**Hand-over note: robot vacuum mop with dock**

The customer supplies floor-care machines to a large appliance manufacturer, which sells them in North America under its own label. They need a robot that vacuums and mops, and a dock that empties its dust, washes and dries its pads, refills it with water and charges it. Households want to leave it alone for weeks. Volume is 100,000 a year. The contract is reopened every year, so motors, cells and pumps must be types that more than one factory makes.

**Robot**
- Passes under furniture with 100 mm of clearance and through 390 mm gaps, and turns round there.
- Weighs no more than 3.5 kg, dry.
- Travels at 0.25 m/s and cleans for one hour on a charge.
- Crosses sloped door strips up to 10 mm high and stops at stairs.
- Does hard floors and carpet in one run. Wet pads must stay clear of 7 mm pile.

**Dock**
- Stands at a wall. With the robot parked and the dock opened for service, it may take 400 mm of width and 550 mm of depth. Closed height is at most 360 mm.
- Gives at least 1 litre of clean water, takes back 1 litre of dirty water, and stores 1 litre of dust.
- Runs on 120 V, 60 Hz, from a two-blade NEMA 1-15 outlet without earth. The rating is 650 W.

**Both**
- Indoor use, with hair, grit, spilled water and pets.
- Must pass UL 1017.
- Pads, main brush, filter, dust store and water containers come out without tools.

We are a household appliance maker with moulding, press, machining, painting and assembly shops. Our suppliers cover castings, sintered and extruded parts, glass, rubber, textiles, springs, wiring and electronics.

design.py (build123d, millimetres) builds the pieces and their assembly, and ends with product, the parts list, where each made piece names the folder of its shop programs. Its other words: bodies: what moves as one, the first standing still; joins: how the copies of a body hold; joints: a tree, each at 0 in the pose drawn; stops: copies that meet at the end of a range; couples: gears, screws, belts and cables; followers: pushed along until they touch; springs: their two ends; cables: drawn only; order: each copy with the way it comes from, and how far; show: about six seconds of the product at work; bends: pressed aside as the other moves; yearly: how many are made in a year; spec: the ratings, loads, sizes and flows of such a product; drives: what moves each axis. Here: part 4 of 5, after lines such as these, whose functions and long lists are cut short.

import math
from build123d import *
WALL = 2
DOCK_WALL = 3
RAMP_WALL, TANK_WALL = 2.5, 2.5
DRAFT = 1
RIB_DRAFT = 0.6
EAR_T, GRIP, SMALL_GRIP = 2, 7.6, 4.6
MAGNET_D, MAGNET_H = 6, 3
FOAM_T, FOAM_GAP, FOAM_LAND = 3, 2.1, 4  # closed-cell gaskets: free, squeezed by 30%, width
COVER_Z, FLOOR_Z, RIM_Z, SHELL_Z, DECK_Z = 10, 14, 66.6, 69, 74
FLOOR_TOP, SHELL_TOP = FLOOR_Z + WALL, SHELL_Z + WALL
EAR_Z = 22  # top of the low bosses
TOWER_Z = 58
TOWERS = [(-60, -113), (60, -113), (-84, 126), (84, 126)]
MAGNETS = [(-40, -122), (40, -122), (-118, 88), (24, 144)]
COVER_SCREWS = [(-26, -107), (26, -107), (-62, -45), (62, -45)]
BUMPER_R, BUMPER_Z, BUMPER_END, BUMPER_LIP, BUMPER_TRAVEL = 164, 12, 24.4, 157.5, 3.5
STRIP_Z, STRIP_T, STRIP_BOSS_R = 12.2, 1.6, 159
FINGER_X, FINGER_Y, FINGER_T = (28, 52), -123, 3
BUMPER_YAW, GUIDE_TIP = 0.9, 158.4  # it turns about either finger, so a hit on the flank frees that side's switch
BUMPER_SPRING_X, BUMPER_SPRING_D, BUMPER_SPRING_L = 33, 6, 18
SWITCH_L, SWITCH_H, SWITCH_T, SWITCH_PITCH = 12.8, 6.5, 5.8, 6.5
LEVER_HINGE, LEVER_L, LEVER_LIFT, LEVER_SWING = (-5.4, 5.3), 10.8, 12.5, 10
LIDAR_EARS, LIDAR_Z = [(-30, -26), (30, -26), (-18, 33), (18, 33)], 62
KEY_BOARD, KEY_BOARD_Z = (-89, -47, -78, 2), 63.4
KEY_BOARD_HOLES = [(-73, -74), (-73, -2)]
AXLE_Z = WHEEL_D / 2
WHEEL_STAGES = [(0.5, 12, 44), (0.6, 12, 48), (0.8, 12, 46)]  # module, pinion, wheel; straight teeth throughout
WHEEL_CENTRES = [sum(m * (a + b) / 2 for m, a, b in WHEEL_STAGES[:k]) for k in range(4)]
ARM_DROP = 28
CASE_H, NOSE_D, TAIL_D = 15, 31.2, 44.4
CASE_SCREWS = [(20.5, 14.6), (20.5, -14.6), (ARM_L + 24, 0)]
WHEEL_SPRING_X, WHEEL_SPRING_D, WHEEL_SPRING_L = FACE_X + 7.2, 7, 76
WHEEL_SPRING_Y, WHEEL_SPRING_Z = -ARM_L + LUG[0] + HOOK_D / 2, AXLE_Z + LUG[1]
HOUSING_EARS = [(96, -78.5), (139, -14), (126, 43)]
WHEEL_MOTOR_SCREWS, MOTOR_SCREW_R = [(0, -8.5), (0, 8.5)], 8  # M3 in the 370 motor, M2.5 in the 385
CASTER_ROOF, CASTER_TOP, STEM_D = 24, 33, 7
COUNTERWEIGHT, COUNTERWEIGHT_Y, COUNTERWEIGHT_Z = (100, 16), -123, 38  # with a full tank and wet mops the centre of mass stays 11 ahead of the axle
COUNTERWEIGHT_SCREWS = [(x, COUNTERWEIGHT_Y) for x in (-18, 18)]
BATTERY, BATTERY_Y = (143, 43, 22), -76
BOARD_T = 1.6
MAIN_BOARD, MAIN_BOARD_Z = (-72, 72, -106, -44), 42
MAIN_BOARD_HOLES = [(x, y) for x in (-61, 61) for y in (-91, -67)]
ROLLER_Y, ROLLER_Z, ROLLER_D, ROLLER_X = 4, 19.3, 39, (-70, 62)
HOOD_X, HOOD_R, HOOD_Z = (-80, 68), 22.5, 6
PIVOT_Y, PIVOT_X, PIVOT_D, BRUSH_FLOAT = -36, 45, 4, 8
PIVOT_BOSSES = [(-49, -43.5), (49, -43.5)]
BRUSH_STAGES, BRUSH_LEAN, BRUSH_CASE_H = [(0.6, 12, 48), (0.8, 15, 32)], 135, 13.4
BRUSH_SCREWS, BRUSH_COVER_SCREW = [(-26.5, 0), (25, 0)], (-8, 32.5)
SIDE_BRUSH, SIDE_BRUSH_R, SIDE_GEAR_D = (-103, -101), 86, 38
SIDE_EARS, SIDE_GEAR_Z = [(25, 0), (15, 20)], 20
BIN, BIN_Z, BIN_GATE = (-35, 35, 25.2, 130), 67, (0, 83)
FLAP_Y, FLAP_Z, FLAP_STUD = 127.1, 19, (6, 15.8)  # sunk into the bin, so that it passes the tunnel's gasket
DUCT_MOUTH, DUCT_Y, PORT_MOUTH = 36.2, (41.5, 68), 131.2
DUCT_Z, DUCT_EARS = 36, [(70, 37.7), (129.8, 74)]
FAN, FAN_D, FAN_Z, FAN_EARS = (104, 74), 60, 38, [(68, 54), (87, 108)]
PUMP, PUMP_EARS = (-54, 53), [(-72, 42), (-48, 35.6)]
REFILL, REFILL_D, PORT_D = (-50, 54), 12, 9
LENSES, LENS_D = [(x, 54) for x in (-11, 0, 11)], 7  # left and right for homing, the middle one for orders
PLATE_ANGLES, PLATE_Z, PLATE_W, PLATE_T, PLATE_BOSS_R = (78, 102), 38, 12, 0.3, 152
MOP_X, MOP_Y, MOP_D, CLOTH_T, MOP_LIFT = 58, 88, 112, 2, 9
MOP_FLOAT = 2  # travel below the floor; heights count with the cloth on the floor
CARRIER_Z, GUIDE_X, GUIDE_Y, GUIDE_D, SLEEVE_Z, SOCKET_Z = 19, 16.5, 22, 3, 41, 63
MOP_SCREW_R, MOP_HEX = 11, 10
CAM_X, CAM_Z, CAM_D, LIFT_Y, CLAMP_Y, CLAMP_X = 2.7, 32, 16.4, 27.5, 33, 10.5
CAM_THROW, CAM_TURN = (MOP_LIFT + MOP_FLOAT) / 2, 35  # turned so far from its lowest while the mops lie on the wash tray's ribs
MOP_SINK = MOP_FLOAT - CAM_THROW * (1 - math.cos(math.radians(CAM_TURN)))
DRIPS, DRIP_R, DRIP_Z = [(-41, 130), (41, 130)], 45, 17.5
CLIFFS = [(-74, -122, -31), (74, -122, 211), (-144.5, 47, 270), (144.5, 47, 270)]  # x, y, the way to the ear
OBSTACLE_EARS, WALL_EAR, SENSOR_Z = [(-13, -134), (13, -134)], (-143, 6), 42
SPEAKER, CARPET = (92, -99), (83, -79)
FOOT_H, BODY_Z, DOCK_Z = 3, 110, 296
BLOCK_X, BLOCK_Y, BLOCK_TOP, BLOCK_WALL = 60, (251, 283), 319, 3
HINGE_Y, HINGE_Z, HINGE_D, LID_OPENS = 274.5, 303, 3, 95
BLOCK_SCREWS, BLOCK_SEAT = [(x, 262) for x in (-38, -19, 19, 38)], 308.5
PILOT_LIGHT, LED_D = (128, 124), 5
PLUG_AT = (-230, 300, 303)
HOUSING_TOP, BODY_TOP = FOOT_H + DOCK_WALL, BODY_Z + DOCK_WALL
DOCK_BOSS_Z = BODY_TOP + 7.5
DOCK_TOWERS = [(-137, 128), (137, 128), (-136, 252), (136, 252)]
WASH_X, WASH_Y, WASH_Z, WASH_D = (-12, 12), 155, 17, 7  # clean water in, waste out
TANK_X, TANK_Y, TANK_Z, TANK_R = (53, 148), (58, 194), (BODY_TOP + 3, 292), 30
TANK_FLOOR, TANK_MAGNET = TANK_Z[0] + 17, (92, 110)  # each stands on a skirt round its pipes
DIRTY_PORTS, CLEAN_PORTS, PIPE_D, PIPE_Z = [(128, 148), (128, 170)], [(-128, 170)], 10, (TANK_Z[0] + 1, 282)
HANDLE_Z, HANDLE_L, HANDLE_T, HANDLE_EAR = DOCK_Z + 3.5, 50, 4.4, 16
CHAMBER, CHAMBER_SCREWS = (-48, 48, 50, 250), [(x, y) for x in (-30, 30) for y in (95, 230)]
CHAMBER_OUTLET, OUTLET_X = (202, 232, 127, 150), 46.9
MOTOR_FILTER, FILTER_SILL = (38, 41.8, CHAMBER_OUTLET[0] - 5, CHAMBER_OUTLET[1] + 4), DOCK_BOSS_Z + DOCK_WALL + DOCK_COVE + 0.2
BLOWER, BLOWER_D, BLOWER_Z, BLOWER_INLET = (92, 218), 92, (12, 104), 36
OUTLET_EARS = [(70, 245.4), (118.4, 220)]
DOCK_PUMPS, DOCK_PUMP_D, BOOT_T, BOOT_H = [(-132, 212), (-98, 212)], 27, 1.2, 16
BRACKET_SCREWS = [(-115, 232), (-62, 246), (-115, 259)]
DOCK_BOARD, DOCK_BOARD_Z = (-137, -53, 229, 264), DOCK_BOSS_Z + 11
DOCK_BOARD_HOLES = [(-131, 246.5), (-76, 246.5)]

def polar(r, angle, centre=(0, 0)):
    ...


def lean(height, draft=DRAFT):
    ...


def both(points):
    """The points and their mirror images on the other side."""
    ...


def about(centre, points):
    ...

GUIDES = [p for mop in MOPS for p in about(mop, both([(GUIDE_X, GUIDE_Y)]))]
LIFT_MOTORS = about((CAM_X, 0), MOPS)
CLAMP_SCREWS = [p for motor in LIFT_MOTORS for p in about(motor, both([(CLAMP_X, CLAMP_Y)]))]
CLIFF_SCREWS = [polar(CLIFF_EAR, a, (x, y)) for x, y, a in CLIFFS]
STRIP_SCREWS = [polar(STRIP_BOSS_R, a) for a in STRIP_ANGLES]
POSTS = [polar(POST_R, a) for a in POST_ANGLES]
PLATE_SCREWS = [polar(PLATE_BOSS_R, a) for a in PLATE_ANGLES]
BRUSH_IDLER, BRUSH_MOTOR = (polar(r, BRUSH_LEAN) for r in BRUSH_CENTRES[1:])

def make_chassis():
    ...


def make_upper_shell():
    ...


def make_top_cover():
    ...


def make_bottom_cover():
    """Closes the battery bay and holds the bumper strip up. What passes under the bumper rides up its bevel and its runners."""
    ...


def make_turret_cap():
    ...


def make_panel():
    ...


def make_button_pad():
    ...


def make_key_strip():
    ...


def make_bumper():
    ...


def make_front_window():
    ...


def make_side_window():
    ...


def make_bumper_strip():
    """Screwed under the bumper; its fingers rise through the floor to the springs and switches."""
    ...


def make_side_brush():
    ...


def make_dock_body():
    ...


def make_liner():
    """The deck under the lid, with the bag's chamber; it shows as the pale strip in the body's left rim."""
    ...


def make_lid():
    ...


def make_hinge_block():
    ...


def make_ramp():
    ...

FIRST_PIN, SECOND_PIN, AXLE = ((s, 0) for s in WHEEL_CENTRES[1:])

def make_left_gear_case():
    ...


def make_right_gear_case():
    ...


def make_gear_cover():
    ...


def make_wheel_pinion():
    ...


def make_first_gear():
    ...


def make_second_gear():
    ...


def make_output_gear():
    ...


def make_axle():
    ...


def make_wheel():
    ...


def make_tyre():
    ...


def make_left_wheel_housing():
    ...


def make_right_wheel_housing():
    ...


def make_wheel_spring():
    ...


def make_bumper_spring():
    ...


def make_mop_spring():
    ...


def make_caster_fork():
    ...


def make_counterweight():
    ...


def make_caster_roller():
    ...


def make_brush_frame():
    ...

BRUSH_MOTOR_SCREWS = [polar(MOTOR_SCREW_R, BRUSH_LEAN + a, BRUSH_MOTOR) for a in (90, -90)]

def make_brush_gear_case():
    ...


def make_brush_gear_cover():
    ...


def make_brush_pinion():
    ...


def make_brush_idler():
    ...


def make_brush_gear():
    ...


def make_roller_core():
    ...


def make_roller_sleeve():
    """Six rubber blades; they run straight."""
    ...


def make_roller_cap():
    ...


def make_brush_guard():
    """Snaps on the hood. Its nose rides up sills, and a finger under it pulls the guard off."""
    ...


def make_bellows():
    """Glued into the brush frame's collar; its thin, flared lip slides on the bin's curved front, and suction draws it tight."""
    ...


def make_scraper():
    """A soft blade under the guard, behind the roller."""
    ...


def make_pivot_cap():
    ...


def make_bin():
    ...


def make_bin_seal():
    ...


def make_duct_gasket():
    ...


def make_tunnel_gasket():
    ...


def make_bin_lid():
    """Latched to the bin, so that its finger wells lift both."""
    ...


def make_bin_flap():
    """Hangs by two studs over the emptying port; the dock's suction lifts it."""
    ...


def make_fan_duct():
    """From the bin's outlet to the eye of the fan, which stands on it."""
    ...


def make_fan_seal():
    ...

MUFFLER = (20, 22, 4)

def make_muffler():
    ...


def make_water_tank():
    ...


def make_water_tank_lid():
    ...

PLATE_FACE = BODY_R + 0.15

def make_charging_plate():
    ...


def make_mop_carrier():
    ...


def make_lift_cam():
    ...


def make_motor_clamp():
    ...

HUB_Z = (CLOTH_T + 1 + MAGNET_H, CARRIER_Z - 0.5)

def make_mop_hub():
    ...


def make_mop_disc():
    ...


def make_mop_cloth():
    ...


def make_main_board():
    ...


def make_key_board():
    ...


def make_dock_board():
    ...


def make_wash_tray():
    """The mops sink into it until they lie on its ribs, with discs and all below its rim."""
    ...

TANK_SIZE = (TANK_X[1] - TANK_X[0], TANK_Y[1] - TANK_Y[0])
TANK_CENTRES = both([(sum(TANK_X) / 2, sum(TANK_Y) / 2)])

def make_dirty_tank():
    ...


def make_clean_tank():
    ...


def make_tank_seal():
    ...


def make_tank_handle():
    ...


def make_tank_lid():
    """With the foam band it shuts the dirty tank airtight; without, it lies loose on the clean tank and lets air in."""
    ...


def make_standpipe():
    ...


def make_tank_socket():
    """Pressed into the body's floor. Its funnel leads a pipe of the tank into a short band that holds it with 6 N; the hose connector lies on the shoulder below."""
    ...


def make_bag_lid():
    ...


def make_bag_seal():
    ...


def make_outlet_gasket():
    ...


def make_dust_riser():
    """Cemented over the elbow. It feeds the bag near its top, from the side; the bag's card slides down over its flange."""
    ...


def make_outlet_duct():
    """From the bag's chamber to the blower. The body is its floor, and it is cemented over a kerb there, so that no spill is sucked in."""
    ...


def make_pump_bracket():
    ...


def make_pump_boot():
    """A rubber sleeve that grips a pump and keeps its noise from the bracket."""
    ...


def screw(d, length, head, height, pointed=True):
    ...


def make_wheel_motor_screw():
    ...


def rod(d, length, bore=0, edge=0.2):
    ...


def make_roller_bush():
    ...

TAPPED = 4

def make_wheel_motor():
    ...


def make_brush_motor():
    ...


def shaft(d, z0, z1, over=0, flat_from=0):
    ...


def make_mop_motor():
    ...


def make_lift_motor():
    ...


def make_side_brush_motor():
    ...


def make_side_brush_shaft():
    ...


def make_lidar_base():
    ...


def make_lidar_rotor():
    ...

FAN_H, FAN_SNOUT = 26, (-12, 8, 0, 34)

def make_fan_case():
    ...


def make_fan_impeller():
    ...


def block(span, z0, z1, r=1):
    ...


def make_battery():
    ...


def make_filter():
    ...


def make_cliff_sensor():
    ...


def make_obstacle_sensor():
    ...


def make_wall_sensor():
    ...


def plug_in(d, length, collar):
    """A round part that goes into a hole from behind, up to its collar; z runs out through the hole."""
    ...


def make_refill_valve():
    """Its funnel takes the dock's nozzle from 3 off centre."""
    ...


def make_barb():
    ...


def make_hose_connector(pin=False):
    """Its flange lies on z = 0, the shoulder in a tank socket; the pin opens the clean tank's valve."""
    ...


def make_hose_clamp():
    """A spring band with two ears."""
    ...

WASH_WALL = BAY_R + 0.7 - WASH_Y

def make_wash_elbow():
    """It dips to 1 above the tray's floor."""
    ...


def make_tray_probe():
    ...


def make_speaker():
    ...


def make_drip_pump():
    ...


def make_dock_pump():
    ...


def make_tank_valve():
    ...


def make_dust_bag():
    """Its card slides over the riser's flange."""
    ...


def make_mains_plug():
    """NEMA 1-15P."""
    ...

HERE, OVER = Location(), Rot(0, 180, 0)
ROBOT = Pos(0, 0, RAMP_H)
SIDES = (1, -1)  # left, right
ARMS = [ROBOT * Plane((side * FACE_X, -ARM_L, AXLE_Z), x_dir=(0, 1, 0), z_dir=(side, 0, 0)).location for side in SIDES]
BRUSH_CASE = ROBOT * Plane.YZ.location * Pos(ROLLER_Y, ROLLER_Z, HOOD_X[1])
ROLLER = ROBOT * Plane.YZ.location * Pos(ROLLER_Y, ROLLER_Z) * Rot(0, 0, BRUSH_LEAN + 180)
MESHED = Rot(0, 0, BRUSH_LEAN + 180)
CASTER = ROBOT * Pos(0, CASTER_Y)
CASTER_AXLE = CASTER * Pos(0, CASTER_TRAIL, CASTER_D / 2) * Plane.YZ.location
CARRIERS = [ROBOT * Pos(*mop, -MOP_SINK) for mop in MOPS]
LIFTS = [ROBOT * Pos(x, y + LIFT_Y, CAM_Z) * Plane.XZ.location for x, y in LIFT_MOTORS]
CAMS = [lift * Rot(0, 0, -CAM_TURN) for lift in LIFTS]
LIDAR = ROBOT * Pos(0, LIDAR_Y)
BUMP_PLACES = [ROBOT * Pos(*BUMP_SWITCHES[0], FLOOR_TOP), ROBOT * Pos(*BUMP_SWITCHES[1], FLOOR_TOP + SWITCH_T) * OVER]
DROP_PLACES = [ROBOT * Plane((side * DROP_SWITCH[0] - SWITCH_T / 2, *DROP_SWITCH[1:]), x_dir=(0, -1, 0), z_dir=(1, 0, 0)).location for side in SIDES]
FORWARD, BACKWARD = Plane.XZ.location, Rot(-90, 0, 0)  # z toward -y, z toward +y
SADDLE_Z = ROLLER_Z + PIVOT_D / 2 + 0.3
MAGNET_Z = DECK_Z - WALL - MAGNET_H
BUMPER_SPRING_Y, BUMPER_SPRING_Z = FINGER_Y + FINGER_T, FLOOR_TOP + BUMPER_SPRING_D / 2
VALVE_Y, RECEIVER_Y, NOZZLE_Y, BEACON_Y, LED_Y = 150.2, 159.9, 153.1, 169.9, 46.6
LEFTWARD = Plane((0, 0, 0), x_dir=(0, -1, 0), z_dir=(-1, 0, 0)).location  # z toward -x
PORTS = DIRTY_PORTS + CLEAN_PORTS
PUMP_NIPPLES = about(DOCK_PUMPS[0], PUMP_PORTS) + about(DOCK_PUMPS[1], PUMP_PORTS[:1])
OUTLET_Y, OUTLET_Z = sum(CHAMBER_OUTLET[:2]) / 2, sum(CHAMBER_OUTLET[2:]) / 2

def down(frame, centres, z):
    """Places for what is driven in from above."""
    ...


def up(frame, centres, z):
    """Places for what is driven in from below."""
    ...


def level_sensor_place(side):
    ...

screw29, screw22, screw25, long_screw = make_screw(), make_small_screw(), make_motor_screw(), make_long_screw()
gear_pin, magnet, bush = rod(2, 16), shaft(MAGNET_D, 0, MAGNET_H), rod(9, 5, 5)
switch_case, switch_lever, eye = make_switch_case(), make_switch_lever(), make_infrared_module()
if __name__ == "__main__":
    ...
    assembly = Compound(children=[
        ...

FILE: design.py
        Pos(*PLUG_AT) * FORWARD * make_mains_plug(),  # Mains plug-1
        HERE * make_dock_body(),  # Dock body-1
        *[place * screw29 for place in down(HERE, DOCK_TOWERS, BODY_TOP)],  # Body screw
        *[place * make_tank_socket() for place in down(HERE, PORTS, BODY_Z)],  # Tank socket
        *[place * make_hose_connector() for place in down(HERE, DIRTY_PORTS, BODY_TOP)],  # Hose connector
        Pos(*CLEAN_PORTS[0], BODY_TOP) * make_hose_connector(pin=True),  # Valve connector-1
        *[place * make_hose_clamp() for place in down(HERE, PORTS, BODY_TOP - 13)],  # Hose clamp
        *[Pos(x, WASH_Y + WASH_WALL + 10.5, WASH_Z) * FORWARD * make_hose_clamp() for x in WASH_X],  # Hose clamp
        *[place * make_hose_clamp() for place in down(HERE, PUMP_NIPPLES, DOCK_BOSS_Z + WALL + 57)],  # Hose clamp
        Pos(*TANK_MAGNET, BODY_TOP) * block((-6, 6, -6, 6), 0, 14),  # Tank sensor-1
        Pos(PILOT_LIGHT[0], LED_Y, PILOT_LIGHT[1]) * FORWARD * plug_in(LED_D, 5.1, 3),  # Pilot light-1
        *[level_sensor_place(side) * block((-12, 12, -8, 8), 0, 4) for side in SIDES],  # Level sensor
        HERE * make_pump_bracket(),  # Pump bracket-1
        *[place * screw29 for place in down(HERE, BRACKET_SCREWS, DOCK_BOSS_Z + WALL)],  # Bracket screw
        *[place * make_pump_boot() for place in down(HERE, DOCK_PUMPS, DOCK_BOSS_Z + WALL)],  # Pump boot
        Pos(*DOCK_PUMPS[0], DOCK_BOSS_Z + WALL) * make_dock_pump(),  # Water pump-1
        Pos(*DOCK_PUMPS[1], DOCK_BOSS_Z + WALL) * make_dock_pump(),  # Air pump-1
        Pos(0, 0, DOCK_BOARD_Z) * make_dock_board(),  # Dock board-1
        *[place * screw29 for place in down(HERE, DOCK_BOARD_HOLES, DOCK_BOARD_Z + BOARD_T)],  # Dock board screw
        HERE * make_outlet_duct(),  # Outlet duct-1
        Pos(OUTLET_X + lean(OUTLET_Z - BODY_TOP), OUTLET_Y, OUTLET_Z) * Rot(0, DRAFT, 0) * LEFTWARD * make_outlet_gasket(),  # Outlet gasket-1
        *[place * screw29 for place in down(HERE, OUTLET_EARS, DOCK_BOSS_Z + EAR_T)],  # Outlet screw
        HERE * make_liner(),  # Liner-1
        *[place * screw29 for place in down(HERE, CHAMBER_SCREWS, DOCK_BOSS_Z + DOCK_WALL)],  # Liner screw
        HERE * make_dust_riser(),  # Dust riser-1

        HERE * block(MOTOR_FILTER, FILTER_SILL, FILTER_SILL + 35),  # Motor filter-1
        HERE * make_dust_bag(),  # Dust bag-1
        Pos(0, sum(CHAMBER[2:]) / 2, DOCK_Z - FOAM_T) * make_bag_seal(),  # Bag seal-1
        HERE * make_bag_lid(),  # Bag lid-1
        HERE * make_dirty_tank(),  # Dirty tank-1
        HERE * make_clean_tank(),  # Clean tank-1
        Pos(*TANK_MAGNET, TANK_FLOOR - MAGNET_H) * magnet,  # Tank magnet-1
        *[place * make_standpipe() for place in down(HERE, DIRTY_PORTS, PIPE_Z[0])],  # Standpipe
        Pos(*CLEAN_PORTS[0]) * make_tank_valve(),  # Tank valve-1
        *[place * make_tank_lid() for place in down(HERE, TANK_CENTRES, TANK_Z[1])],  # Tank lid
        Pos(*TANK_CENTRES[0], TANK_Z[1] - FOAM_T) * make_tank_seal(),  # Tank seal-1
        *[place * make_tank_handle() for place in down(HERE, TANK_CENTRES, 0)],  # Tank handle
        *[Pos(x + side * (TANK_SIZE[0] / 2 - TANK_WALL), y, HANDLE_Z) * Rot(0, 90 * side, 0) * rod(HINGE_D, 8, edge=0.3) for x, y in TANK_CENTRES for side in SIDES],  # Handle pin
        HERE * make_lid(),  # Lid-1
        HERE * make_hinge_block(),  # Hinge block-1
        *[place * screw29 for place in up(HERE, BLOCK_SCREWS, BLOCK_SEAT - WALL)],  # Hinge screw
        *[Pos(side * BLOCK_X, HINGE_Y, HINGE_Z) * Rot(0, -90 * side, 0) * rod(HINGE_D, 14, edge=0.3) for side in SIDES],  # Hinge pin
        HERE * make_ramp(),  # Ramp-1
        HERE * make_wash_tray(),  # Wash tray-1
        *[Pos(x, WASH_Y, WASH_Z) * make_wash_elbow() for x in WASH_X],  # Wash elbow
        Pos(0, WASH_Y, WASH_Z) * make_tray_probe(),  # Tray probe-1

        ROBOT * make_chassis(),  # Chassis-1
        CASTER * make_caster_fork(),  # Caster fork-1
        CASTER_AXLE * make_caster_roller(),  # Caster roller-1
        CASTER_AXLE * Pos(0, 0, -9) * rod(2, 18),  # Caster pin-1
        CASTER * Pos(0, 0, CASTER_TOP + 0.3) * rod(9, 0.8, 3.2, 0.1),  # Caster washer-1
        CASTER * Pos(0, 0, CASTER_TOP + 1.1) * screw29,  # Caster screw-1
        ROBOT * Pos(0, COUNTERWEIGHT_Y, COUNTERWEIGHT_Z) * make_counterweight(),  # Counterweight-1
        *[place * screw(2.9, 25, 5.5, 2.4) for place in down(ROBOT, COUNTERWEIGHT_SCREWS, COUNTERWEIGHT_Z + COUNTERWEIGHT[1])],  # Counterweight screw
        ARMS[0] * make_left_gear_case(),  # Left gear case-1
        ARMS[1] * make_right_gear_case(),  # Right gear case-1
        *[arm * make_wheel_motor() for arm in ARMS],  # Wheel motor
        *[arm * shaft(2, -7.9, 10) for arm in ARMS],  # Wheel motor shaft
        *[place * make_wheel_motor_screw() for arm in ARMS for place in down(arm, WHEEL_MOTOR_SCREWS, WALL)],  # Wheel motor screw
        *[arm * make_wheel_pinion() for arm in ARMS],  # Wheel pinion
        *[place * gear_pin for arm in ARMS for place in down(arm, [FIRST_PIN, SECOND_PIN], 0)],  # Gear pin
        *[arm * Pos(*FIRST_PIN) * make_first_gear() for arm in ARMS],  # First gear
        *[arm * Pos(*SECOND_PIN) * make_second_gear() for arm in ARMS],  # Second gear
        *[arm * Pos(*AXLE) * make_output_gear() for arm in ARMS],  # Output gear
        *[arm * Pos(*AXLE, -3) * bush for arm in ARMS],  # Inner bush
        *[arm * Pos(*AXLE, CASE_H - 4) * rod(8, 4, 4) for arm in ARMS],  # Outer bush
        *[arm * Pos(*AXLE) * make_axle() for arm in ARMS],  # Axle
        *[arm * Pos(*AXLE) * make_wheel() for arm in ARMS],  # Wheel
        *[arm * Pos(*AXLE) * make_tyre() for arm in ARMS],  # Tyre
        *[arm * make_gear_cover() for arm in ARMS],  # Gear cover
        *[place * screw22 for arm in ARMS for place in down(arm, CASE_SCREWS, CASE_H + WALL)],  # Gear cover screw
        *[ROBOT * Pos(side * WHEEL_SPRING_X, WHEEL_SPRING_Y, WHEEL_SPRING_Z) * BACKWARD * make_wheel_spring() for side in SIDES],  # Wheel spring
        ROBOT * make_left_wheel_housing(),  # Left wheel housing-1
        ROBOT * make_right_wheel_housing(),  # Right wheel housing-1
        *[place * screw29 for place in down(ROBOT, both(HOUSING_EARS), AXLE_Z + EAR_T)],  # Housing screw
        *[place * switch_case for place in DROP_PLACES],  # Wheel switch
        *[place * Pos(*LEVER_HINGE) * Rot(0, 0, LEVER_LIFT) * switch_lever for place in DROP_PLACES],  # Wheel switch lever
        ROBOT * make_brush_frame(),  # Brush frame-1
        BRUSH_CASE * make_brush_gear_case(),  # Brush gear case-1
        BRUSH_CASE * Pos(*BRUSH_MOTOR) * Rot(0, 0, BRUSH_LEAN) * make_brush_motor(),  # Brush motor-1
        BRUSH_CASE * Pos(*BRUSH_MOTOR) * shaft(2.3, -7.9, 12.4),  # Brush motor shaft-1
        *[place * screw25 for place in down(BRUSH_CASE, BRUSH_MOTOR_SCREWS, WALL)],  # Brush motor screw
        BRUSH_CASE * Pos(*BRUSH_MOTOR) * MESHED * make_brush_pinion(),  # Brush pinion-1
        BRUSH_CASE * Pos(*BRUSH_IDLER) * rod(2, 14),  # Idler pin-1
        BRUSH_CASE * Pos(*BRUSH_IDLER) * MESHED * make_brush_idler(),  # Brush idler-1
        BRUSH_CASE * MESHED * make_brush_gear(),  # Brush gear-1
        BRUSH_CASE * make_brush_gear_cover(),  # Brush gear cover-1
        BRUSH_CASE * Pos(*BRUSH_COVER_SCREW, BRUSH_CASE_H + WALL) * screw22,  # Brush cover screw-1
        *[place * long_screw for place in down(BRUSH_CASE, BRUSH_SCREWS, BRUSH_CASE_H + WALL)],  # Brush case screw
        ROBOT * make_bellows(),  # Bellows-1
        ROLLER * make_roller_core(),  # Roller core-1
        ROLLER * make_roller_sleeve(),  # Roller sleeve-1
        ROLLER * make_roller_cap(),  # Roller cap-1
        ROLLER * Pos(0, 0, HOOD_X[0]) * make_roller_bush(),  # Roller bush-1
        ROBOT * make_brush_guard(),  # Brush guard-1
        ROBOT * make_scraper(),  # Scraper-1
        *[place * make_pivot_cap() for place in down(ROBOT, PIVOT_BOSSES, SADDLE_Z)],  # Pivot cap
        *[place * screw22 for place in down(ROBOT, PIVOT_BOSSES, SADDLE_Z + EAR_T)],  # Pivot screw
        ROBOT * Pos(*SIDE_BRUSH) * make_side_brush_motor(),  # Side brush motor-1
        ROBOT * Pos(*SIDE_BRUSH) * make_side_brush_shaft(),  # Side brush shaft-1
        *[place * screw29 for place in down(ROBOT, about(SIDE_BRUSH, SIDE_EARS), EAR_Z + 2 + EAR_T)],  # Side motor screw
        ROBOT * Pos(*SIDE_BRUSH) * make_side_brush(),  # Side brush-1
        ROBOT * Pos(*SIDE_BRUSH, 12.5) * OVER * screw22,  # Side brush screw-1
        *[place * rod(GUIDE_D, 50, edge=0.3) for place in down(ROBOT, GUIDES, FLOOR_TOP - 0.6)],  # Guide pin
        *[carrier * make_mop_carrier() for carrier in CARRIERS],  # Mop carrier
        *[carrier * Pos(0, 0, CARRIER_Z + WALL) * OVER * make_mop_motor() for carrier in CARRIERS],  # Mop motor
        *[carrier * Pos(0, 0, CARRIER_Z + WALL) * OVER * shaft(4, -7.9, 8, 3.5, 2) for carrier in CARRIERS],  # Mop motor shaft
        *[place * screw25 for carrier in CARRIERS for place in up(carrier, both([(MOP_SCREW_R, 0)]), CARRIER_Z)],  # Mop motor screw
        *[carrier * make_mop_hub() for carrier in CARRIERS],  # Mop hub
        *[carrier * Pos(0, 0, HUB_Z[0]) * magnet for carrier in CARRIERS],  # Hub magnet
        *[carrier * make_mop_disc() for carrier in CARRIERS],  # Mop disc
        *[carrier * Pos(0, 0, HUB_Z[0] - MAGNET_H) * magnet for carrier in CARRIERS],  # Disc magnet
        *[carrier * make_mop_cloth() for carrier in CARRIERS],  # Mop cloth
        *[place * make_mop_spring() for place in down(ROBOT, GUIDES, SLEEVE_Z - MOP_SINK)],  # Mop spring
        *[lift * make_lift_motor() for lift in LIFTS],  # Lift motor
        *[cam * shaft(3, -5.9, 9, 2.5, 1) for cam in CAMS],  # Lift motor shaft
        *[cam * make_lift_cam() for cam in CAMS],  # Lift cam
        *[ROBOT * Pos(x, y + CLAMP_Y, CAM_Z + 5) * make_motor_clamp() for x, y in LIFT_MOTORS],  # Motor clamp
        *[place * screw29 for place in down(ROBOT, CLAMP_SCREWS, CAM_Z + 5 + EAR_T)],  # Clamp screw
        ROBOT * make_fan_duct(),  # Fan duct-1
        ROBOT * Pos(DUCT_MOUTH, sum(DUCT_Y) / 2, FLOOR_TOP) * Rot(0, DRAFT, 0) * LEFTWARD * make_duct_gasket(),  # Duct gasket-1
        ROBOT * Pos(0, PORT_MOUTH, FLOOR_TOP) * Rot(-RIB_DRAFT, 0, 0) * FORWARD * make_tunnel_gasket(),  # Tunnel gasket-1
        ROBOT * Pos(*PUMP) * make_drip_pump(),  # Drip pump-1
        *[place * screw22 for place in down(ROBOT, DUCT_EARS + PUMP_EARS, EAR_Z + EAR_T)],  # Duct screw
        ROBOT * Pos(*FAN, DUCT_Z) * make_fan_seal(),  # Fan seal-1
        ROBOT * Pos(*FAN) * make_fan_case(),  # Suction fan-1
        ROBOT * Pos(*FAN) * make_fan_impeller(),  # Fan impeller-1
        ROBOT * Pos(FAN[0] + sum(FAN_SNOUT[:2]) / 2, FAN[1] + FAN_SNOUT[3], FAN_Z + MUFFLER[1] / 2) * BACKWARD * make_muffler(),  # Muffler-1
        *[place * screw29 for place in down(ROBOT, FAN_EARS, SENSOR_Z + EAR_T)],  # Fan screw
        ROBOT * make_water_tank(),  # Water tank-1
        ROBOT * make_water_tank_lid(),  # Water tank lid-1
        *[place * make_barb() for place in up(ROBOT, DRIPS, DRIP_Z)],  # Drip barb
        ROBOT * Pos(REFILL[0], VALVE_Y, REFILL[1]) * BACKWARD * make_refill_valve(),  # Refill valve-1
        ROBOT * Pos(0, RECEIVER_Y, LENSES[1][1]) * BACKWARD * eye,  # Docking receiver-1
        *[ROBOT * Pos(*polar(PLATE_FACE, a), PLATE_Z) * Rot(0, 0, a - 90) * make_charging_plate() for a in PLATE_ANGLES],  # Charging plate
        *[place * screw22 for place in down(ROBOT, PLATE_SCREWS, PLATE_Z + PLATE_T)],  # Plate screw
        *[ROBOT * Pos(x, y) * Rot(0, 0, a) * make_cliff_sensor() for x, y, a in CLIFFS],  # Cliff sensor
        *[place * screw22 for place in down(ROBOT, CLIFF_SCREWS, EAR_Z + EAR_T)],  # Cliff screw
        ROBOT * make_obstacle_sensor(),  # Obstacle sensor-1
        *[place * screw22 for place in down(ROBOT, OBSTACLE_EARS, SENSOR_Z + EAR_T)],  # Obstacle screw
        ROBOT * make_wall_sensor(),  # Wall sensor-1
        ROBOT * Pos(*WALL_EAR, SENSOR_Z + EAR_T) * screw29,  # Wall sensor screw-1
        ROBOT * Pos(*CARPET, FLOOR_TOP) * OVER * plug_in(12, 2, 8),  # Carpet sensor-1
        ROBOT * Pos(*SPEAKER, FLOOR_TOP) * make_speaker(),  # Speaker-1
        *[place * switch_case for place in BUMP_PLACES],  # Bumper switch
        *[place * Pos(*LEVER_HINGE) * Rot(0, 0, LEVER_LIFT - LEVER_SWING) * switch_lever for place in BUMP_PLACES],  # Bumper switch lever
        *[ROBOT * Pos(side * BUMPER_SPRING_X, BUMPER_SPRING_Y, BUMPER_SPRING_Z) * BACKWARD * make_bumper_spring() for side in SIDES],  # Bumper spring
        ROBOT * Pos(0, 0, MAIN_BOARD_Z) * make_main_board(),  # Main board-1
        *[place * screw22 for place in down(ROBOT, MAIN_BOARD_HOLES, MAIN_BOARD_Z + BOARD_T)],  # Main board screw
        ROBOT * make_upper_shell(),  # Upper shell-1
        *[place * screw29 for place in up(ROBOT, TOWERS, TOWER_Z - WALL)],  # Shell screw
        *[place * magnet for place in down(ROBOT, MAGNETS, MAGNET_Z - MAGNET_H)],  # Shell magnet
        LIDAR * make_turret_cap(),  # Turret cap-1
        *[place * screw22 for place in up(LIDAR, POSTS, SHELL_Z)],  # Turret screw
        LIDAR * make_lidar_base(),  # Lidar-1
        LIDAR * make_lidar_rotor(),  # Lidar head-1
        *[place * screw22 for place in up(LIDAR, LIDAR_EARS, LIDAR_Z)],  # Lidar screw
        ROBOT * make_key_strip(),  # Key strip-1
        ROBOT * make_button_pad(),  # Button pad-1
        ROBOT * Pos(0, 0, KEY_BOARD_Z) * make_key_board(),  # Key board-1
        *[place * screw22 for place in up(ROBOT, KEY_BOARD_HOLES, KEY_BOARD_Z)],  # Key board screw
        ROBOT * make_panel(),  # Panel-1
        ROBOT * make_bumper(),  # Bumper-1
        ROBOT * make_front_window(),  # Front window-1
        ROBOT * make_side_window(),  # Side window-1
        ROBOT * make_bumper_strip(),  # Bumper strip-1
        *[place * screw22 for place in up(ROBOT, STRIP_SCREWS, STRIP_Z)],  # Strip screw
        ROBOT * Pos(0, BATTERY_Y, COVER_Z + WALL) * make_battery(),  # Battery-1
        ROBOT * make_bottom_cover(),  # Bottom cover-1
        *[place * screw29 for place in up(ROBOT, COVER_SCREWS, FLOOR_Z - 1.6)],  # Cover screw
        ROBOT * make_bin(),  # Bin-1
        ROBOT * make_filter(),  # Filter-1
        ROBOT * Pos(0, FLAP_Y + 1, FLAP_Z) * FORWARD * make_bin_flap(),  # Bin flap-1
        ROBOT * make_bin_lid(),  # Bin lid-1
        ROBOT * Pos(0, sum(BIN[2:]) / 2, BIN_Z - FOAM_T) * make_bin_seal(),  # Bin seal-1
        ROBOT * make_top_cover(),  # Top cover-1
        *[place * magnet for place in down(ROBOT, MAGNETS, MAGNET_Z)],  # Cover magnet
    ])


# The product

X, Y, Z = [1, 0, 0], [0, 1, 0], [0, 0, 1]
GREEN, BLACK, GREY, PALE, WHITE = "#4f6657 plastic", "#1a1a1a plastic", "#55585a plastic", "#b4b8b4 plastic", "#e8e6df plastic"
HANDS = ("left", "right")
TRAVEL, CAM_RANGE = 320, [-CAM_TURN, 180 - CAM_TURN]
MOPS_UP = {f"{hand} lift cam": CAM_RANGE[1] for hand in HANDS}
MOPS_DOWN = {f"{hand} lift cam": math.ceil(math.degrees(math.acos(1 - MOP_FLOAT / CAM_THROW)) - CAM_TURN) for hand in HANDS}  # until the cloths meet the floor


def back(way):
    return [-v for v in way]


def spot(frame, x=0, y=0, z=0):
    return [round(v, 3) for v in (frame * Pos(x, y, z)).position]


def copies(name, count, k=0):
    """The k-th set of so many copies."""
    return [f"{name}-{k * count + n + 1}" for n in range(count)]


def nth(k, *names):
    return [f"{name}-{k + 1}" for name in names]


def one(*names):
    return nth(0, *names)


def made(material, finish, *names, **more):
    return {name: {"folder": name.lower().replace(" ", "_"), "material": material, "finish": finish, **more} for name in names}


def bought(what, *names, **more):
    return {name: {"bought": what, **more} for name in names}


def unit(what, finish, material, *parts, **more):
    """A bought unit: its parts with their grams. Tapped holes belong to the first."""
    pieces = {name: {"bought": what, "finish": finish, "material": material, "grams": grams} for name, grams in parts}
    pieces[parts[0][0]].update(more)
    return pieces


def tapped(centres, d=2.5, pitch=0.45):
    return [{"male": False, "d": d, "pitch": pitch, "from": [x, y, 0], "to": [x, y, -TAPPED]} for x, y in centres]


def put(what, way=None, travel=0):
    return {"put": what, "from": way, "travel": travel} if way else {"put": what}


def group(name, *steps):
    return {"group": name, "steps": list(steps)}


def hinge(name, on, moves, at, axis, **more):
    return {"name": name, "type": "hinge", "on": on, "moves": moves or name, "at": at, "axis": axis, **more}


def slide(name, on, moves, at, axis, travel, start=0, **more):
    return {"name": name, "type": "slide", "on": on, "moves": moves or name, "at": at, "axis": axis, "range": [start, travel], **more}


def geared(follows, drive, ratio, between):
    return {"follows": follows, "drive": drive, "ratio": ratio, "between": between}


def drive(joint, by, rated, peak, rpm):
    return {"joint": joint, "by": by, "rated": rated, "peak": peak, "speed": 6 * rpm}


STAINLESS = {"finish": "stainless steel", "material": "stainless steel A2"}
PIECES = {
    **made("ABS V0", GREEN, "Dock housing", "Dock body"),
    **made("ABS", GREEN, "Lid", "Ramp", "Chassis", "Top cover", "Turret cap", "Bumper"),
    **made("PC", GREEN, "Hinge block"),
    **made("ABS", PALE, "Liner", "Bag lid", "Dust elbow", "Dust riser", "Outlet duct", "Dryer duct", "Pump bracket", "Standpipe", "Tank lid", "Tank handle"),
    **made("ABS", GREY, "Upper shell", "Bottom cover", "Bumper strip", "Left wheel housing", "Right wheel housing", "Left gear case", "Right gear case", "Gear cover", "Wheel"),
    **made("ABS", GREY, "Brush frame", "Brush guard", "Roller core", "Pivot cap", "Motor clamp", "Mop disc", "Fan duct"),
    **made("PC", BLACK, "Panel", "Front window", "Side window"),
    **made("PC", "clear", "Bin", "Bin lid", "Clean tank"),
    **made("PC", GREY, "Dirty tank"),
    **made("PP", WHITE, "Water tank", "Water tank lid"),
    **made("PP", GREEN, "Wash tray"),
    **made("acetal (POM)", WHITE, "Wheel pinion", "Second gear", "Brush pinion", "Brush gear", "Mop carrier"),
    **made("acetal (POM)", BLACK, "Caster roller"),
    **made("PA6", BLACK, "First gear", "Output gear", "Brush idler", "Lift cam", "Caster fork", "Brush gear case", "Brush gear cover", "Roller cap", "Mop hub"),
    **made("TPE", BLACK, "Side brush", "Tyre", "Roller sleeve", "Bellows", "Scraper", "Blower cradle", "Tank socket", "Pump boot"),
    **made("TPE", BLACK, "Port seal", flexible=True),
    **made("silicone", GREEN, "Key strip"),
    **made("silicone", PALE, "Button pad", "Bin flap", "Refill nozzle"),
    **made("foam", BLACK, "Fan seal", "Muffler", "Blower seal", "Bag seal", "Tank seal", "Bin seal", "Duct gasket", "Tunnel gasket", "Outlet gasket"),
    **made("felt", PALE, "Mop cloth"),
    **made("cold-heading steel C10C", "zinc steel", "Axle"),
    **made("mild steel S235", "zinc steel", "Counterweight"),
    **made("phosphor bronze", "nickel", "Charging plate"),
    **made("phosphor bronze", "nickel", "Dock contact", flexible=True),
    **made("stainless steel 304", "stainless steel", "Wheel spring", "Bumper spring", "Mop spring"),
    **made("FR4", "green plastic", "Main board", "Key board", "Dock board"),
    **bought("TAPPING 2.9x9.5", "Supply screw", "Dryer screw", "Contact screw", "Body screw", "Bracket screw", "Dock board screw", "Outlet screw", "Liner screw", "Hinge screw"),
    **bought("TAPPING 2.9x9.5", "Caster screw", "Housing screw", "Side motor screw", "Clamp screw", "Fan screw", "Wall sensor screw", "Shell screw", "Cover screw"),
    **bought("TAPPING 2.9x22", "Brush case screw"),
    **bought("TAPPING 2.9x25", "Counterweight screw"),
    **bought("TAPPING 2.2x6.5", "Gear cover screw", "Brush cover screw", "Pivot screw", "Side brush screw", "Duct screw", "Plate screw", "Cliff screw"),
    **bought("TAPPING 2.2x6.5", "Obstacle screw", "Turret screw", "Lidar screw", "Key board screw", "Main board screw", "Strip screw"),
    **bought("ISO7045 M3x5", "Wheel motor screw", **STAINLESS),  # the motors' screws have a locking patch
    **bought("ISO7045 M2.5x5", "Brush motor screw", "Mop motor screw", **STAINLESS),
    **bought("ISO2338 2x16", "Gear pin"),
    **bought("ISO2338 2x14", "Idler pin"),
    **bought("grooved pin ISO 8745 2 x 18, stainless A2", "Caster pin", **STAINLESS),
    **bought("ISO2338 3x50", "Guide pin", **STAINLESS),
    **bought("grooved pin ISO 8745 3 x 14, stainless A2", "Hinge pin", **STAINLESS),
    **bought("grooved pin ISO 8745 3 x 8, stainless A2", "Handle pin", **STAINLESS),
    **bought("MAGNET 6x3", "Hub magnet", "Disc magnet", "Shell magnet", "Cover magnet", "Tank magnet"),
    **bought("FOOT 10x3", "Foot"),
    **bought("large washer ISO 7093 M3, stainless A2", "Caster washer", **STAINLESS),
    **bought("sintered bronze bush 5 x 9 x 5", "Inner bush", finish="bronze", material="sintered bronze"),
    **bought("flanged sintered bronze bush 5 x 9 x 8, flange 12", "Roller bush", finish="bronze", material="sintered bronze"),
    **bought("sintered bronze bush 4 x 8 x 4", "Outer bush", finish="bronze", material="sintered bronze"),
    **unit("brushed DC motor 370, 14.4 V, 6000 rpm, 5 W, with knurled shaft, Hall encoder and suppression capacitors", "zinc steel", "steel", ("Wheel motor", 54), ("Wheel motor shaft", 0.4), threads=tapped(WHEEL_MOTOR_SCREWS, 3, 0.5)),
    **unit("brushed DC motor 385, 14.4 V, 11400 rpm, 12 W, with knurled shaft and suppression capacitors", "zinc steel", "steel", ("Brush motor", 75), ("Brush motor shaft", 0.6), threads=tapped([(0, -MOTOR_SCREW_R), (0, MOTOR_SCREW_R)])),
    **unit("side brush gear motor 50:1, 14.4 V, 200 rpm, 2 W, with suppression capacitors", BLACK, "ABS", ("Side brush motor", 48), ("Side brush shaft", 3)),
    **unit("gear motor 33 mm, 50:1, 14.4 V, 180 rpm, 5 W, with suppression capacitors", "zinc steel", "steel", ("Mop motor", 85), ("Mop motor shaft", 1.4), threads=tapped(both([(MOP_SCREW_R, 0)]))),
    **unit("micro gear motor N20, 298:1, 12 V, 50 rpm, with Hall encoder and suppression capacitors", "zinc steel", "steel", ("Lift motor", 11), ("Lift motor shaft", 1)),
    **unit("brushless suction fan motor 14.4 V 25 W, 30000 rpm, with driver", BLACK, "PBT-GF30", ("Suction fan", 95), ("Fan impeller", 20)),
    **unit("vacuum blower motor 120 V 600 W, 30000 rpm, with thermal fuse", "zinc steel", "steel", ("Blower", 700), ("Blower impeller", 45)),
    **unit("lidar scanner 360 degrees, 5 V 1.5 W, 300 rpm, with motor, belt and index encoder", BLACK, "PC", ("Lidar", 85), ("Lidar head", 45)),
    **unit("lever microswitch 12.8 x 6.5, 1 A", BLACK, "PBT", ("Wheel switch", 0.6), ("Wheel switch lever", 0.1), ("Bumper switch", 0.6), ("Bumper switch lever", 0.1)),
    **unit("lithium-ion battery pack 4S1P 21700, 14.4 V 5 Ah, with protection board, thermistor and 5-pole socket", "blue plastic", "PVC", ("Battery", 300)),
    **unit("pleated filter E11, 87 x 46 x 8", WHITE, "PP", ("Filter", 9)),
    **unit("dust bag 1.2 l with slide-on card and shutter", WHITE, "fabric", ("Dust bag", 24)),
    **unit("motor filter 39 x 35 x 4, fleece on a plastic grid", WHITE, "PP", ("Motor filter", 2)),
    **unit("peristaltic pump 5 V 1 W, one inlet and two channels", WHITE, "ABS", ("Drip pump", 32)),
    **unit("diaphragm water pump 370, 20 V 4 W, with a changeover valve to two outlets and an anti-siphon valve", WHITE, "ABS", ("Water pump", 70)),
    **unit("diaphragm air pump 370, 20 V 5 W", WHITE, "ABS", ("Air pump", 65)),
    **unit("PTC air heater with fan, 20 V 30 W, with thermostat and thermal fuse", BLACK, "PBT-GF30", ("Dryer", 70)),
    **unit("open-frame power supply 2 x 3 in, class II, 120 V to 20 V 3.25 A, short-circuit proof", "green plastic", "FR4", ("Power supply", 95)),
    **unit("relay module 120 V 10 A, with mains fuse 8 A and terminals", "blue plastic", "FR4", ("Relay module", 35)),
    **unit("NEMA mains plug 1-15P, moulded on the cord", BLACK, "PVC", ("Mains plug", 20)),
    **unit("strain relief bushing, hole 10 x 9, round cord 5.6", BLACK, "PA6", ("Cord bush", 0.7)),
    **unit("infrared cliff sensor 3.3 V", BLACK, "ABS", ("Cliff sensor", 2.5)),
    **unit("line-laser obstacle sensor with camera, 3.3 V 0.5 W", BLACK, "PC", ("Obstacle sensor", 14)),
    **unit("infrared wall sensor 3.3 V", BLACK, "ABS", ("Wall sensor", 4)),
    **unit("ultrasonic carpet sensor 3.3 V", BLACK, "ABS", ("Carpet sensor", 3)),
    **unit("infrared docking module 38 kHz, 3.3 V: left and right receiver, one emitter", BLACK, "PC", ("Docking receiver", 2)),
    **unit("infrared beacon module 38 kHz, 3.3 V: left and right emitter, one receiver", BLACK, "PC", ("Beacon", 2)),
    **unit("white LED 5 mm in a panel holder", WHITE, "PC", ("Pilot light", 0.4)),
    **unit("capacitive liquid level sensor 3.3 V, self-adhesive", BLACK, "ABS", ("Level sensor", 3)),
    **unit("Hall switch 3.3 V, potted, self-adhesive", BLACK, "ABS", ("Tank sensor", 2)),
    **unit("water level probe with two stainless electrodes, snap-in 7 mm", BLACK, "PP", ("Tray probe", 1)),
    **unit("film loudspeaker 28 mm, 8 ohm, 1 W", BLACK, "steel", ("Speaker", 5)),
    **unit("check valve 12 mm with funnel, 4 mm bore and hose barb", WHITE, "ABS", ("Refill valve", 1)),
    **unit("push-to-open tank valve 10 mm", WHITE, "ABS", ("Tank valve", 2.5)),
    **unit("snap-in hose barb for 2 mm bore", WHITE, "acetal", ("Drip barb", 0.1)),
    **unit("barbed hose connector 6 to 5 mm", WHITE, "acetal", ("Hose connector", 0.4)),
    **unit("barbed hose connector 6 to 5 mm, with opening pin", WHITE, "acetal", ("Valve connector", 0.5)),
    **unit("snap-in hose elbow 7 mm with barb", BLACK, "PP", ("Wash elbow", 1)),
    **unit("spring band hose clip for 6 mm hose", "stainless steel", "stainless steel A2", ("Hose clamp", 0.3), flexible=True),
}

BODIES = {
    "dock": one("Dock housing"),
    "lid": one("Lid", "Hinge block") + copies("Hinge screw", 4) + copies("Hinge pin", 2),
    "blower": one("Blower impeller"),
    "robot": [
        *one("Chassis", "Left wheel housing", "Right wheel housing", "Side brush motor", "Fan duct", "Duct gasket", "Tunnel gasket", "Drip pump", "Fan seal", "Suction fan", "Muffler"),
        *one("Water tank", "Water tank lid", "Refill valve", "Docking receiver", "Obstacle sensor", "Wall sensor", "Wall sensor screw", "Carpet sensor", "Speaker"),
        *one("Main board", "Upper shell", "Turret cap", "Lidar", "Key strip", "Button pad", "Key board", "Panel", "Battery", "Bottom cover", "Counterweight"),
        *one("Bin", "Filter", "Bin flap", "Bin lid", "Bin seal", "Top cover"),
        *(c for name in ("Wheel spring", "Wheel switch", "Pivot cap", "Pivot screw", "Side motor screw", "Lift motor", "Motor clamp", "Fan screw") for c in copies(name, 2)),
        *(c for name in ("Charging plate", "Plate screw", "Obstacle screw", "Bumper switch", "Bumper spring", "Key board screw", "Counterweight screw", "Drip barb") for c in copies(name, 2)),
        *(c for name in ("Guide pin", "Mop spring", "Clamp screw", "Cliff sensor", "Cliff screw", "Main board screw", "Shell screw", "Shell magnet") for c in copies(name, 4)),
        *(c for name in ("Lidar screw", "Cover screw", "Cover magnet", "Duct screw") for c in copies(name, 4)),
        *copies("Housing screw", 6), *copies("Turret screw", 3),
    ],
    "bumper": one("Bumper", "Front window", "Side window", "Bumper strip") + copies("Strip screw", 4),
    "caster": one("Caster fork", "Caster pin", "Caster washer", "Caster screw"),
    "caster roller": one("Caster roller"),
    "brush frame": [
        *one("Brush frame", "Brush gear case", "Brush motor", "Idler pin", "Brush gear cover", "Brush cover screw", "Bellows", "Roller bush", "Brush guard", "Scraper"),
        *copies("Brush motor screw", 2), *copies("Brush case screw", 2),
    ],
    "main brush": one("Brush gear", "Roller core", "Roller sleeve", "Roller cap"),
    "brush idler": one("Brush idler"),
    "brush rotor": one("Brush motor shaft", "Brush pinion"),
    "side brush": one("Side brush shaft", "Side brush", "Side brush screw"),
    "fan": one("Fan impeller"),
    "lidar": one("Lidar head"),
}
JOINS = [
    *([foot, "Dock housing-1", "glue"] for foot in copies("Foot", 4)),
    *([socket, "Dock body-1", "press"] for socket in copies("Tank socket", 3)),
    *([connector, socket, "press"] for connector, socket in zip(copies("Hose connector", 2) + one("Valve connector"), copies("Tank socket", 3))),
    *([sensor, "Dock body-1", "glue"] for sensor in copies("Level sensor", 2) + one("Tank sensor")),
    *([clamp, nipple, "clamp"] for clamp, nipple in zip(copies("Hose clamp", 9), copies("Hose connector", 2) + one("Valve connector") + copies("Wash elbow", 2) + 3 * one("Water pump") + one("Air pump"))),
    *([pipe, tank, "glue"] for pipe, tank in zip(copies("Standpipe", 2) + one("Tank valve"), one("Dirty tank", "Dirty tank", "Clean tank"))),
    *([pipe, socket, "press"] for pipe, socket in zip(copies("Standpipe", 2) + one("Tank valve"), copies("Tank socket", 3))),  # rubber push fits that part when a tank is lifted
    *([boot, other, "press"] for boot, pump in zip(copies("Pump boot", 2), one("Water pump", "Air pump")) for other in (pump, "Pump bracket-1")),
    *([pin, "Hinge block-1", "press"] for pin in copies("Hinge pin", 2)),
    *(one(*pair) + ["press"] for pair in [
        ("Blower cradle", "Dock housing"), ("Blower", "Blower cradle"), ("Refill nozzle", "Dock housing"),
        ("Caster pin", "Caster fork"), ("Brush pinion", "Brush motor shaft"), ("Idler pin", "Brush gear case"), ("Roller sleeve", "Roller core"),
        ("Bag seal", "Liner"), ("Tank seal", "Dirty tank"),  # soft push fits that a hand pulls apart
    ]),
    *(one(*pair) + ["glue"] for pair in [
        ("Blower seal", "Blower"), ("Bag seal", "Bag lid"), ("Fan seal", "Fan duct"), ("Muffler", "Suction fan"), ("Speaker", "Chassis"),
        ("Panel", "Upper shell"), ("Front window", "Bumper"), ("Side window", "Bumper"),
        ("Beacon", "Dock housing"), ("Pilot light", "Dock body"), ("Docking receiver", "Chassis"), ("Carpet sensor", "Chassis"), ("Refill valve", "Chassis"),
        ("Bellows", "Brush frame"), ("Roller cap", "Roller core"), ("Scraper", "Brush guard"), ("Tank seal", "Tank lid"), ("Bin seal", "Bin lid"),
        ("Duct gasket", "Fan duct"), ("Tunnel gasket", "Chassis"), ("Outlet gasket", "Outlet duct"),
        ("Port seal", "Dust elbow"), ("Dust riser", "Dust elbow"), ("Outlet duct", "Dock body"), ("Dryer duct", "Dock housing"), ("Tank magnet", "Dirty tank"),
    ]),
    one("Water tank lid", "Water tank") + ["weld"],
    *(one(*pair) + ["snap"] for pair in [("Bin flap", "Bin"), ("Bin lid", "Bin"), ("Brush guard", "Brush frame"), ("Cord bush", "Dock housing"), ("Tray probe", "Dock housing")]),
    ["Tank lid-2", "Clean tank-1", "rests"],
    *(one(*pair) + ["rests"] for pair in [("Wash tray", "Ramp"), ("Dust bag", "Dust riser"), ("Motor filter", "Liner")]),
    *([copy, f"{wall}-1", "snap"] for name, wall in (("Drip barb", "Chassis"), ("Wash elbow", "Dock housing")) for copy in copies(name, 2)),
    *([switch, "Chassis-1", "glue"] for switch in copies("Bumper switch", 2)),
    *(join for k in range(4) for join in (
        nth(k, "Shell magnet") + ["Upper shell-1", "glue"], nth(k, "Cover magnet") + ["Top cover-1", "glue"], nth(k, "Cover magnet", "Shell magnet") + ["magnet"],
    )),
]
JOINTS = [
    hinge("lid", "dock", None, [0, HINGE_Y, HINGE_Z], back(X), range=[0, LID_OPENS]),
    hinge("blower", "dock", None, [*BLOWER, BLOWER_Z[1]], Z),
    slide("travel", "dock", "robot", spot(ROBOT), back(Y), TRAVEL, comes_out=True, lifts_off=True, after=MOPS_UP),  # along the ramp's rails; beyond them it steers freely
    {
        "name": "bumper", "type": "turn-slide", "on": "robot", "moves": "bumper", "at": spot(ROBOT, 0, FINGER_Y + FINGER_T / 2, FLOOR_TOP), "axis": Y, "about": Z,
        "range": {"slide": [0, BUMPER_TRAVEL], "turn": [-BUMPER_YAW, BUMPER_YAW]}, "after": {"bumper.slide": 0.85},
    },
    hinge("caster swivel", "robot", "caster", spot(CASTER, z=CASTER_ROOF), Z),
    hinge("caster roller", "caster", None, spot(CASTER_AXLE), X),
    hinge("brush float", "robot", "brush frame", spot(ROBOT, 0, PIVOT_Y, ROLLER_Z), X, range=[0, BRUSH_FLOAT]),
    hinge("main brush", "brush frame", None, spot(ROLLER), X),
    hinge("brush idler", "brush frame", None, spot(BRUSH_CASE, *BRUSH_IDLER), X),
    hinge("brush rotor", "brush frame", None, spot(BRUSH_CASE, *BRUSH_MOTOR), X),
    hinge("side brush", "robot", None, spot(ROBOT, *SIDE_BRUSH, SIDE_GEAR_Z), Z),
    hinge("fan", "robot", None, spot(ROBOT, *FAN, FAN_Z), Z),
    hinge("lidar", "robot", None, spot(LIDAR, z=SHELL_Z), Z),
]
STOPS = [
    {"joint": "lid", "at": 0, "between": one("Lid", "Dock body")},
    {"joint": "lid", "at": LID_OPENS, "between": one("Hinge block", "Dock body")},
    {"joint": "bumper.slide", "at": 0, "between": one("Bumper strip", "Chassis")},
    {"joint": "bumper.slide", "at": BUMPER_TRAVEL, "between": one("Bumper", "Chassis")},
    {"joint": "brush float", "at": 0, "between": one("Brush frame", "Chassis")},
    {"joint": "brush float", "at": BRUSH_FLOAT, "between": one("Brush frame", "Upper shell")},
]

COUPLES = [
    geared("brush idler", "main brush", -BRUSH_STAGES[1][2] / BRUSH_STAGES[1][1], one("Brush idler", "Brush gear")),
    geared("brush rotor", "brush idler", -BRUSH_STAGES[0][2] / BRUSH_STAGES[0][1], one("Brush pinion", "Brush idler")),
]
DRIVES = [
    drive("main brush", one("Brush motor", "Brush motor shaft"), 0.055, 0.25, 1100),
    drive("side brush", one("Side brush motor", "Side brush shaft"), 0.03, 0.12, 200),
    drive("fan", one("Suction fan", "Fan impeller"), 0.005, 0.012, 30000),
    drive("blower", one("Blower", "Blower impeller"), 0.1, 0.3, 30000),
    drive("lidar", one("Lidar", "Lidar head"), 0.003, 0.01, 300),
]
FOLLOWERS, SPRINGS, MODULES = [], [], []

for k, (side, hand, arm, carrier, lift) in enumerate(zip(SIDES, HANDS, ARMS, CARRIERS, LIFTS)):
    case, housing = (f"{hand.title()} {piece}-1" for piece in ("gear case", "wheel housing"))
    out, x = [side, 0, 0], side * WHEEL_SPRING_X
    BODIES |= {
        f"{hand} arm": [case, *nth(k, "Wheel motor", "Inner bush", "Outer bush", "Gear cover"), *copies("Wheel motor screw", 2, k), *copies("Gear pin", 2, k), *copies("Gear cover screw", 3, k)],
        f"{hand} wheel": nth(k, "Axle", "Wheel", "Tyre", "Output gear"),
        f"{hand} second gear": nth(k, "Second gear"),
        f"{hand} first gear": nth(k, "First gear"),
        f"{hand} wheel rotor": nth(k, "Wheel motor shaft", "Wheel pinion"),
        f"{hand} wheel switch": nth(k, "Wheel switch lever"),
        f"{hand} bumper switch": nth(k, "Bumper switch lever"),
        f"{hand} mop carrier": nth(k, "Mop carrier", "Mop motor") + copies("Mop motor screw", 2, k),
        f"{hand} mop": nth(k, "Mop motor shaft", "Mop hub", "Hub magnet", "Mop disc", "Disc magnet", "Mop cloth"),
        f"{hand} lift cam": nth(k, "Lift motor shaft", "Lift cam"),
    }
    JOINS += [
        *([piece, case, "press"] for piece in copies("Gear pin", 2, k) + nth(k, "Inner bush")),
        *(nth(k, *pair) + ["press"] for pair in [
            ("Outer bush", "Gear cover"), ("Wheel pinion", "Wheel motor shaft"), ("Output gear", "Axle"), ("Wheel", "Axle"), ("Tyre", "Wheel"),
            ("Mop hub", "Mop motor shaft"), ("Lift cam", "Lift motor shaft"),
        ]),
        *(nth(k, *pair) + ["glue"] for pair in [("Hub magnet", "Mop hub"), ("Disc magnet", "Mop disc")]),
        nth(k, "Wheel switch") + [housing, "glue"],
        nth(k, "Disc magnet", "Hub magnet") + ["magnet"],
        nth(k, "Mop cloth", "Mop disc") + ["glue"],
    ]
    JOINTS += [
        hinge(f"{hand} arm", "robot", None, spot(arm), back(X), range=[0, ARM_DROP], lifted=True, after={"travel": TRAVEL}),
        *(hinge(f"{hand} {name}", f"{hand} arm", None, spot(arm, s), X) for name, s in zip(("wheel rotor", "first gear", "second gear", "wheel"), WHEEL_CENTRES)),
        hinge(f"{hand} wheel switch", "robot", None, spot(DROP_PLACES[k], *LEVER_HINGE, SWITCH_T / 2), back(X), range=[0, LEVER_SWING]),
        hinge(f"{hand} bumper switch", "robot", None, spot(BUMP_PLACES[k], *LEVER_HINGE, SWITCH_T / 2), [0, 0, side], range=[0, LEVER_SWING]),
        hinge(f"{hand} lift cam", "robot", None, spot(lift), Y, range=CAM_RANGE),
        slide(f"{hand} mop lift", "robot", f"{hand} mop carrier", spot(carrier, z=CARRIER_Z), Z, MOP_LIFT + MOP_SINK, MOP_SINK - MOP_FLOAT),
        hinge(f"{hand} mop", f"{hand} mop carrier", None, spot(carrier, z=CARRIER_Z), Z),
    ]
    STOPS += [{"joint": f"{hand} arm", "at": at, "between": [case, housing]} for at in (0, ARM_DROP)]
    train = [("wheel rotor", "Wheel pinion"), ("first gear", "First gear"), ("second gear", "Second gear"), ("wheel", "Output gear")]
    COUPLES += [geared(f"{hand} {a[0]}", f"{hand} {b[0]}", -wheel / small, nth(k, a[1], b[1])) for a, b, (_, small, wheel) in zip(train, train[1:], WHEEL_STAGES)][::-1]
    FOLLOWERS += [
        {"joint": f"{hand} mop lift", "between": nth(k, "Mop carrier", "Lift cam"), "toward": -1},
        {"joint": f"{hand} wheel switch", "between": nth(k, "Wheel switch lever") + [case], "toward": -1},
        {"joint": f"{hand} bumper switch", "between": nth(k, "Bumper switch lever") + one("Bumper strip"), "toward": 1},
    ]
    SPRINGS += [
        {"copy": f"Wheel spring-{k + 1}", "from": [f"{hand} arm", spot(ROBOT, x, WHEEL_SPRING_Y, WHEEL_SPRING_Z)], "to": ["robot", spot(ROBOT, x, WHEEL_SPRING_Y + WHEEL_SPRING_L, WHEEL_SPRING_Z)]},
        {"copy": f"Bumper spring-{k + 1}", "from": ["bumper", spot(ROBOT, side * BUMPER_SPRING_X, BUMPER_SPRING_Y, BUMPER_SPRING_Z)], "to": ["robot", spot(ROBOT, side * BUMPER_SPRING_X, BUMPER_SPRING_Y + BUMPER_SPRING_L, BUMPER_SPRING_Z)]},
        *({"copy": spring, "from": [f"{hand} mop carrier", spot(ROBOT, *guide, SLEEVE_Z - MOP_SINK)], "to": ["robot", spot(ROBOT, *guide, SOCKET_Z)]} for spring, guide in zip(copies("Mop spring", 2, k), GUIDES[2 * k:])),
    ]
    DRIVES += [
        drive(f"{hand} wheel", nth(k, "Wheel motor", "Wheel motor shaft"), 0.12, 0.5, 90),
        drive(f"{hand} mop", nth(k, "Mop motor", "Mop motor shaft"), 0.15, 0.5, 180),
        drive(f"{hand} lift cam", nth(k, "Lift motor", "Lift motor shaft"), 0.08, 0.25, 45),
    ]
    MODULES += [
        group(f"{hand} wheel", put(nth(k, "Wheel")), put(nth(k, "Tyre"), back(out), 20), put(nth(k, "Axle"), back(out), 36)),
        group(f"{hand} gear cover", put(nth(k, "Gear cover")), put(nth(k, "Outer bush"), back(out), 8)),
        group(
            f"{hand} wheel module",
            put([case]),
            put(copies("Gear pin", 2, k) + nth(k, "Inner bush"), out, 20),
            put(nth(k, "Wheel motor", "Wheel motor shaft"), back(out), 36),
            put(copies("Wheel motor screw", 2, k) + nth(k, "Wheel pinion"), out, 20),
            put([f"@{hand} wheel"], back(out), 24),
            *(put([gear], out, 20) for gear in nth(k, "Output gear", "First gear", "Second gear")),
            put([f"@{hand} gear cover"], out, 10),
            put(copies("Gear cover screw", 3, k), out, 12),
        ),
        group(f"{hand} wheel housing", put([housing]), put(nth(k, "Wheel switch", "Wheel switch lever"), back(Z), 36)),
        group(f"{hand} mop hub", put(nth(k, "Mop hub")), put(nth(k, "Hub magnet"), back(Z), 6)),
        group(
            f"{hand} mop drive",
            put(nth(k, "Mop carrier")),
            put(nth(k, "Mop motor", "Mop motor shaft"), Z, 32),
            put(copies("Mop motor screw", 2, k), back(Z), 10),
            put([f"@{hand} mop hub"], back(Z), 10),
        ),
        group(f"{hand} lift", put(nth(k, "Lift motor", "Lift motor shaft")), put(nth(k, "Lift cam"), back(Y), 12)),
        group(f"{hand} mop", put(nth(k, "Mop disc")), put(nth(k, "Disc magnet"), Z, 12), put(nth(k, "Mop cloth"), back(Z), 5)),
    ]

for k, (tank_name, (x, y)) in enumerate(zip(("dirty", "clean"), TANK_CENTRES)):
    name, pins = f"{tank_name} handle", copies("Handle pin", 2, k)
    BODIES[name] = nth(k, "Tank handle") + pins
    JOINS += [[pin, *nth(k, "Tank handle"), "press"] for pin in pins]
    JOINTS.append(hinge(name, "dock", None, [x, y, HANDLE_Z], back(X), range=[0, 180], holds_by="hand", after={"lid": LID_OPENS}))
    STOPS += [{"joint": name, "at": at, "between": nth(k, "Tank handle") + one("Liner")} for at in (0, 180)]


def handle_steps(k):
    return [put(nth(k, "Tank handle"), Z, 12), *(put([pin], [side, 0, 0], 10) for pin, side in zip(copies("Handle pin", 2, k), SIDES))]


def pair(name):
    return [f"@{hand} {name}" for hand in HANDS]


ORDER = [
    put(one("Dock housing")),
    put(copies("Foot", 4), back(Z), 5),
    put(one("Blower cradle"), Z, 110),
    put(one("Blower", "Blower impeller"), Z, 110),
    put(one("Blower seal"), Z, 12),
    put(one("Power supply", "Relay module", "Dryer duct"), Z, 110),
    put(one("Dryer"), Z, 110),
    put(copies("Supply screw", 6) + copies("Dryer screw", 2), Z, 110),
    *({"put": [contact], "path": [[*polar(-40, a), 0]]} for contact, a in zip(copies("Dock contact", 2), PLATE_ANGLES)),
    put(copies("Contact screw", 2), Z, 90),
    put(copies("Wash elbow", 2) + one("Tray probe"), back(Y), 30),
    group("ramp", put(one("Ramp")), put(one("Wash tray"), Z, 10)),
    {"put": ["@ramp"], "path": [[0, 0, -10], [0, -80, 0]]},  # the ramp lies still and the housing is set down over its hooks
    {"put": ["Hose clamp-4", "Hose clamp-5"], "path": [[0, 8, 0], [0, 0, 100]]},  # the wash hoses go on while the housing is open
    put(one("Dust elbow"), Z, 140),
    {"put": one("Beacon"), "path": [[0, 3, 0], [0, 0, 60]]},
    put(one("Port seal", "Refill nozzle"), back(Y), 20),
    put(one("Cord bush"), Y, 14),
    put(one("Mains plug"), back(Y), 20),
    put(one("Dock body"), Z, 40),
    put(copies("Body screw", 4) + one("Tank sensor"), Z, 210),
    # Each hose is drawn up through its hole in the body's floor, joined to its socket there, and pushed back with it
    *(group(f"socket {k + 1}", put(nth(k, "Tank socket")), put([connector], Z, 34), put(nth(k, "Hose clamp"), back(Z), 8)) for k, connector in enumerate(copies("Hose connector", 2) + one("Valve connector"))),
    put([f"@socket {k + 1}" for k in range(3)], Z, 210),
    {"put": one("Pilot light"), "path": [[0, 8, 0], [0, 0, 180]]},
    *({"put": nth(k, "Level sensor"), "path": [[-5 * side, 0, 0], [0, 0, 180]]} for k, side in enumerate(SIDES)),
    group("outlet duct", put(one("Outlet duct")), put(one("Outlet gasket"), back(X), 5)),
    put(one("Pump bracket") + ["@outlet duct"], Z, 190),
    put(copies("Bracket screw", 3) + copies("Outlet screw", 2) + copies("Pump boot", 2), Z, 190),
    put(one("Water pump", "Air pump"), Z, 190),
    put(copies("Hose clamp", 9)[5:], Z, 120),
    put(one("Dock board"), Z, 170),
    put(copies("Dock board screw", 2), Z, 180),
    put(one("Liner"), Z, 180),
    put(copies("Liner screw", 4) + one("Dust riser", "Motor filter"), Z, 190),
    put(one("Dust bag"), Z, 170),
    group("bag lid", put(one("Bag lid")), put(one("Bag seal"), back(Z), 6)),
    put(["@bag lid"], Z, 10),
    group("tank lid", put(one("Tank lid")), put(one("Tank seal"), back(Z), 20)),
    group("dirty tank", put(one("Dirty tank")), put(one("Tank magnet"), back(Z), 20), put(copies("Standpipe", 2), Z, 200), put(["@tank lid"], Z, 32), *handle_steps(0)),
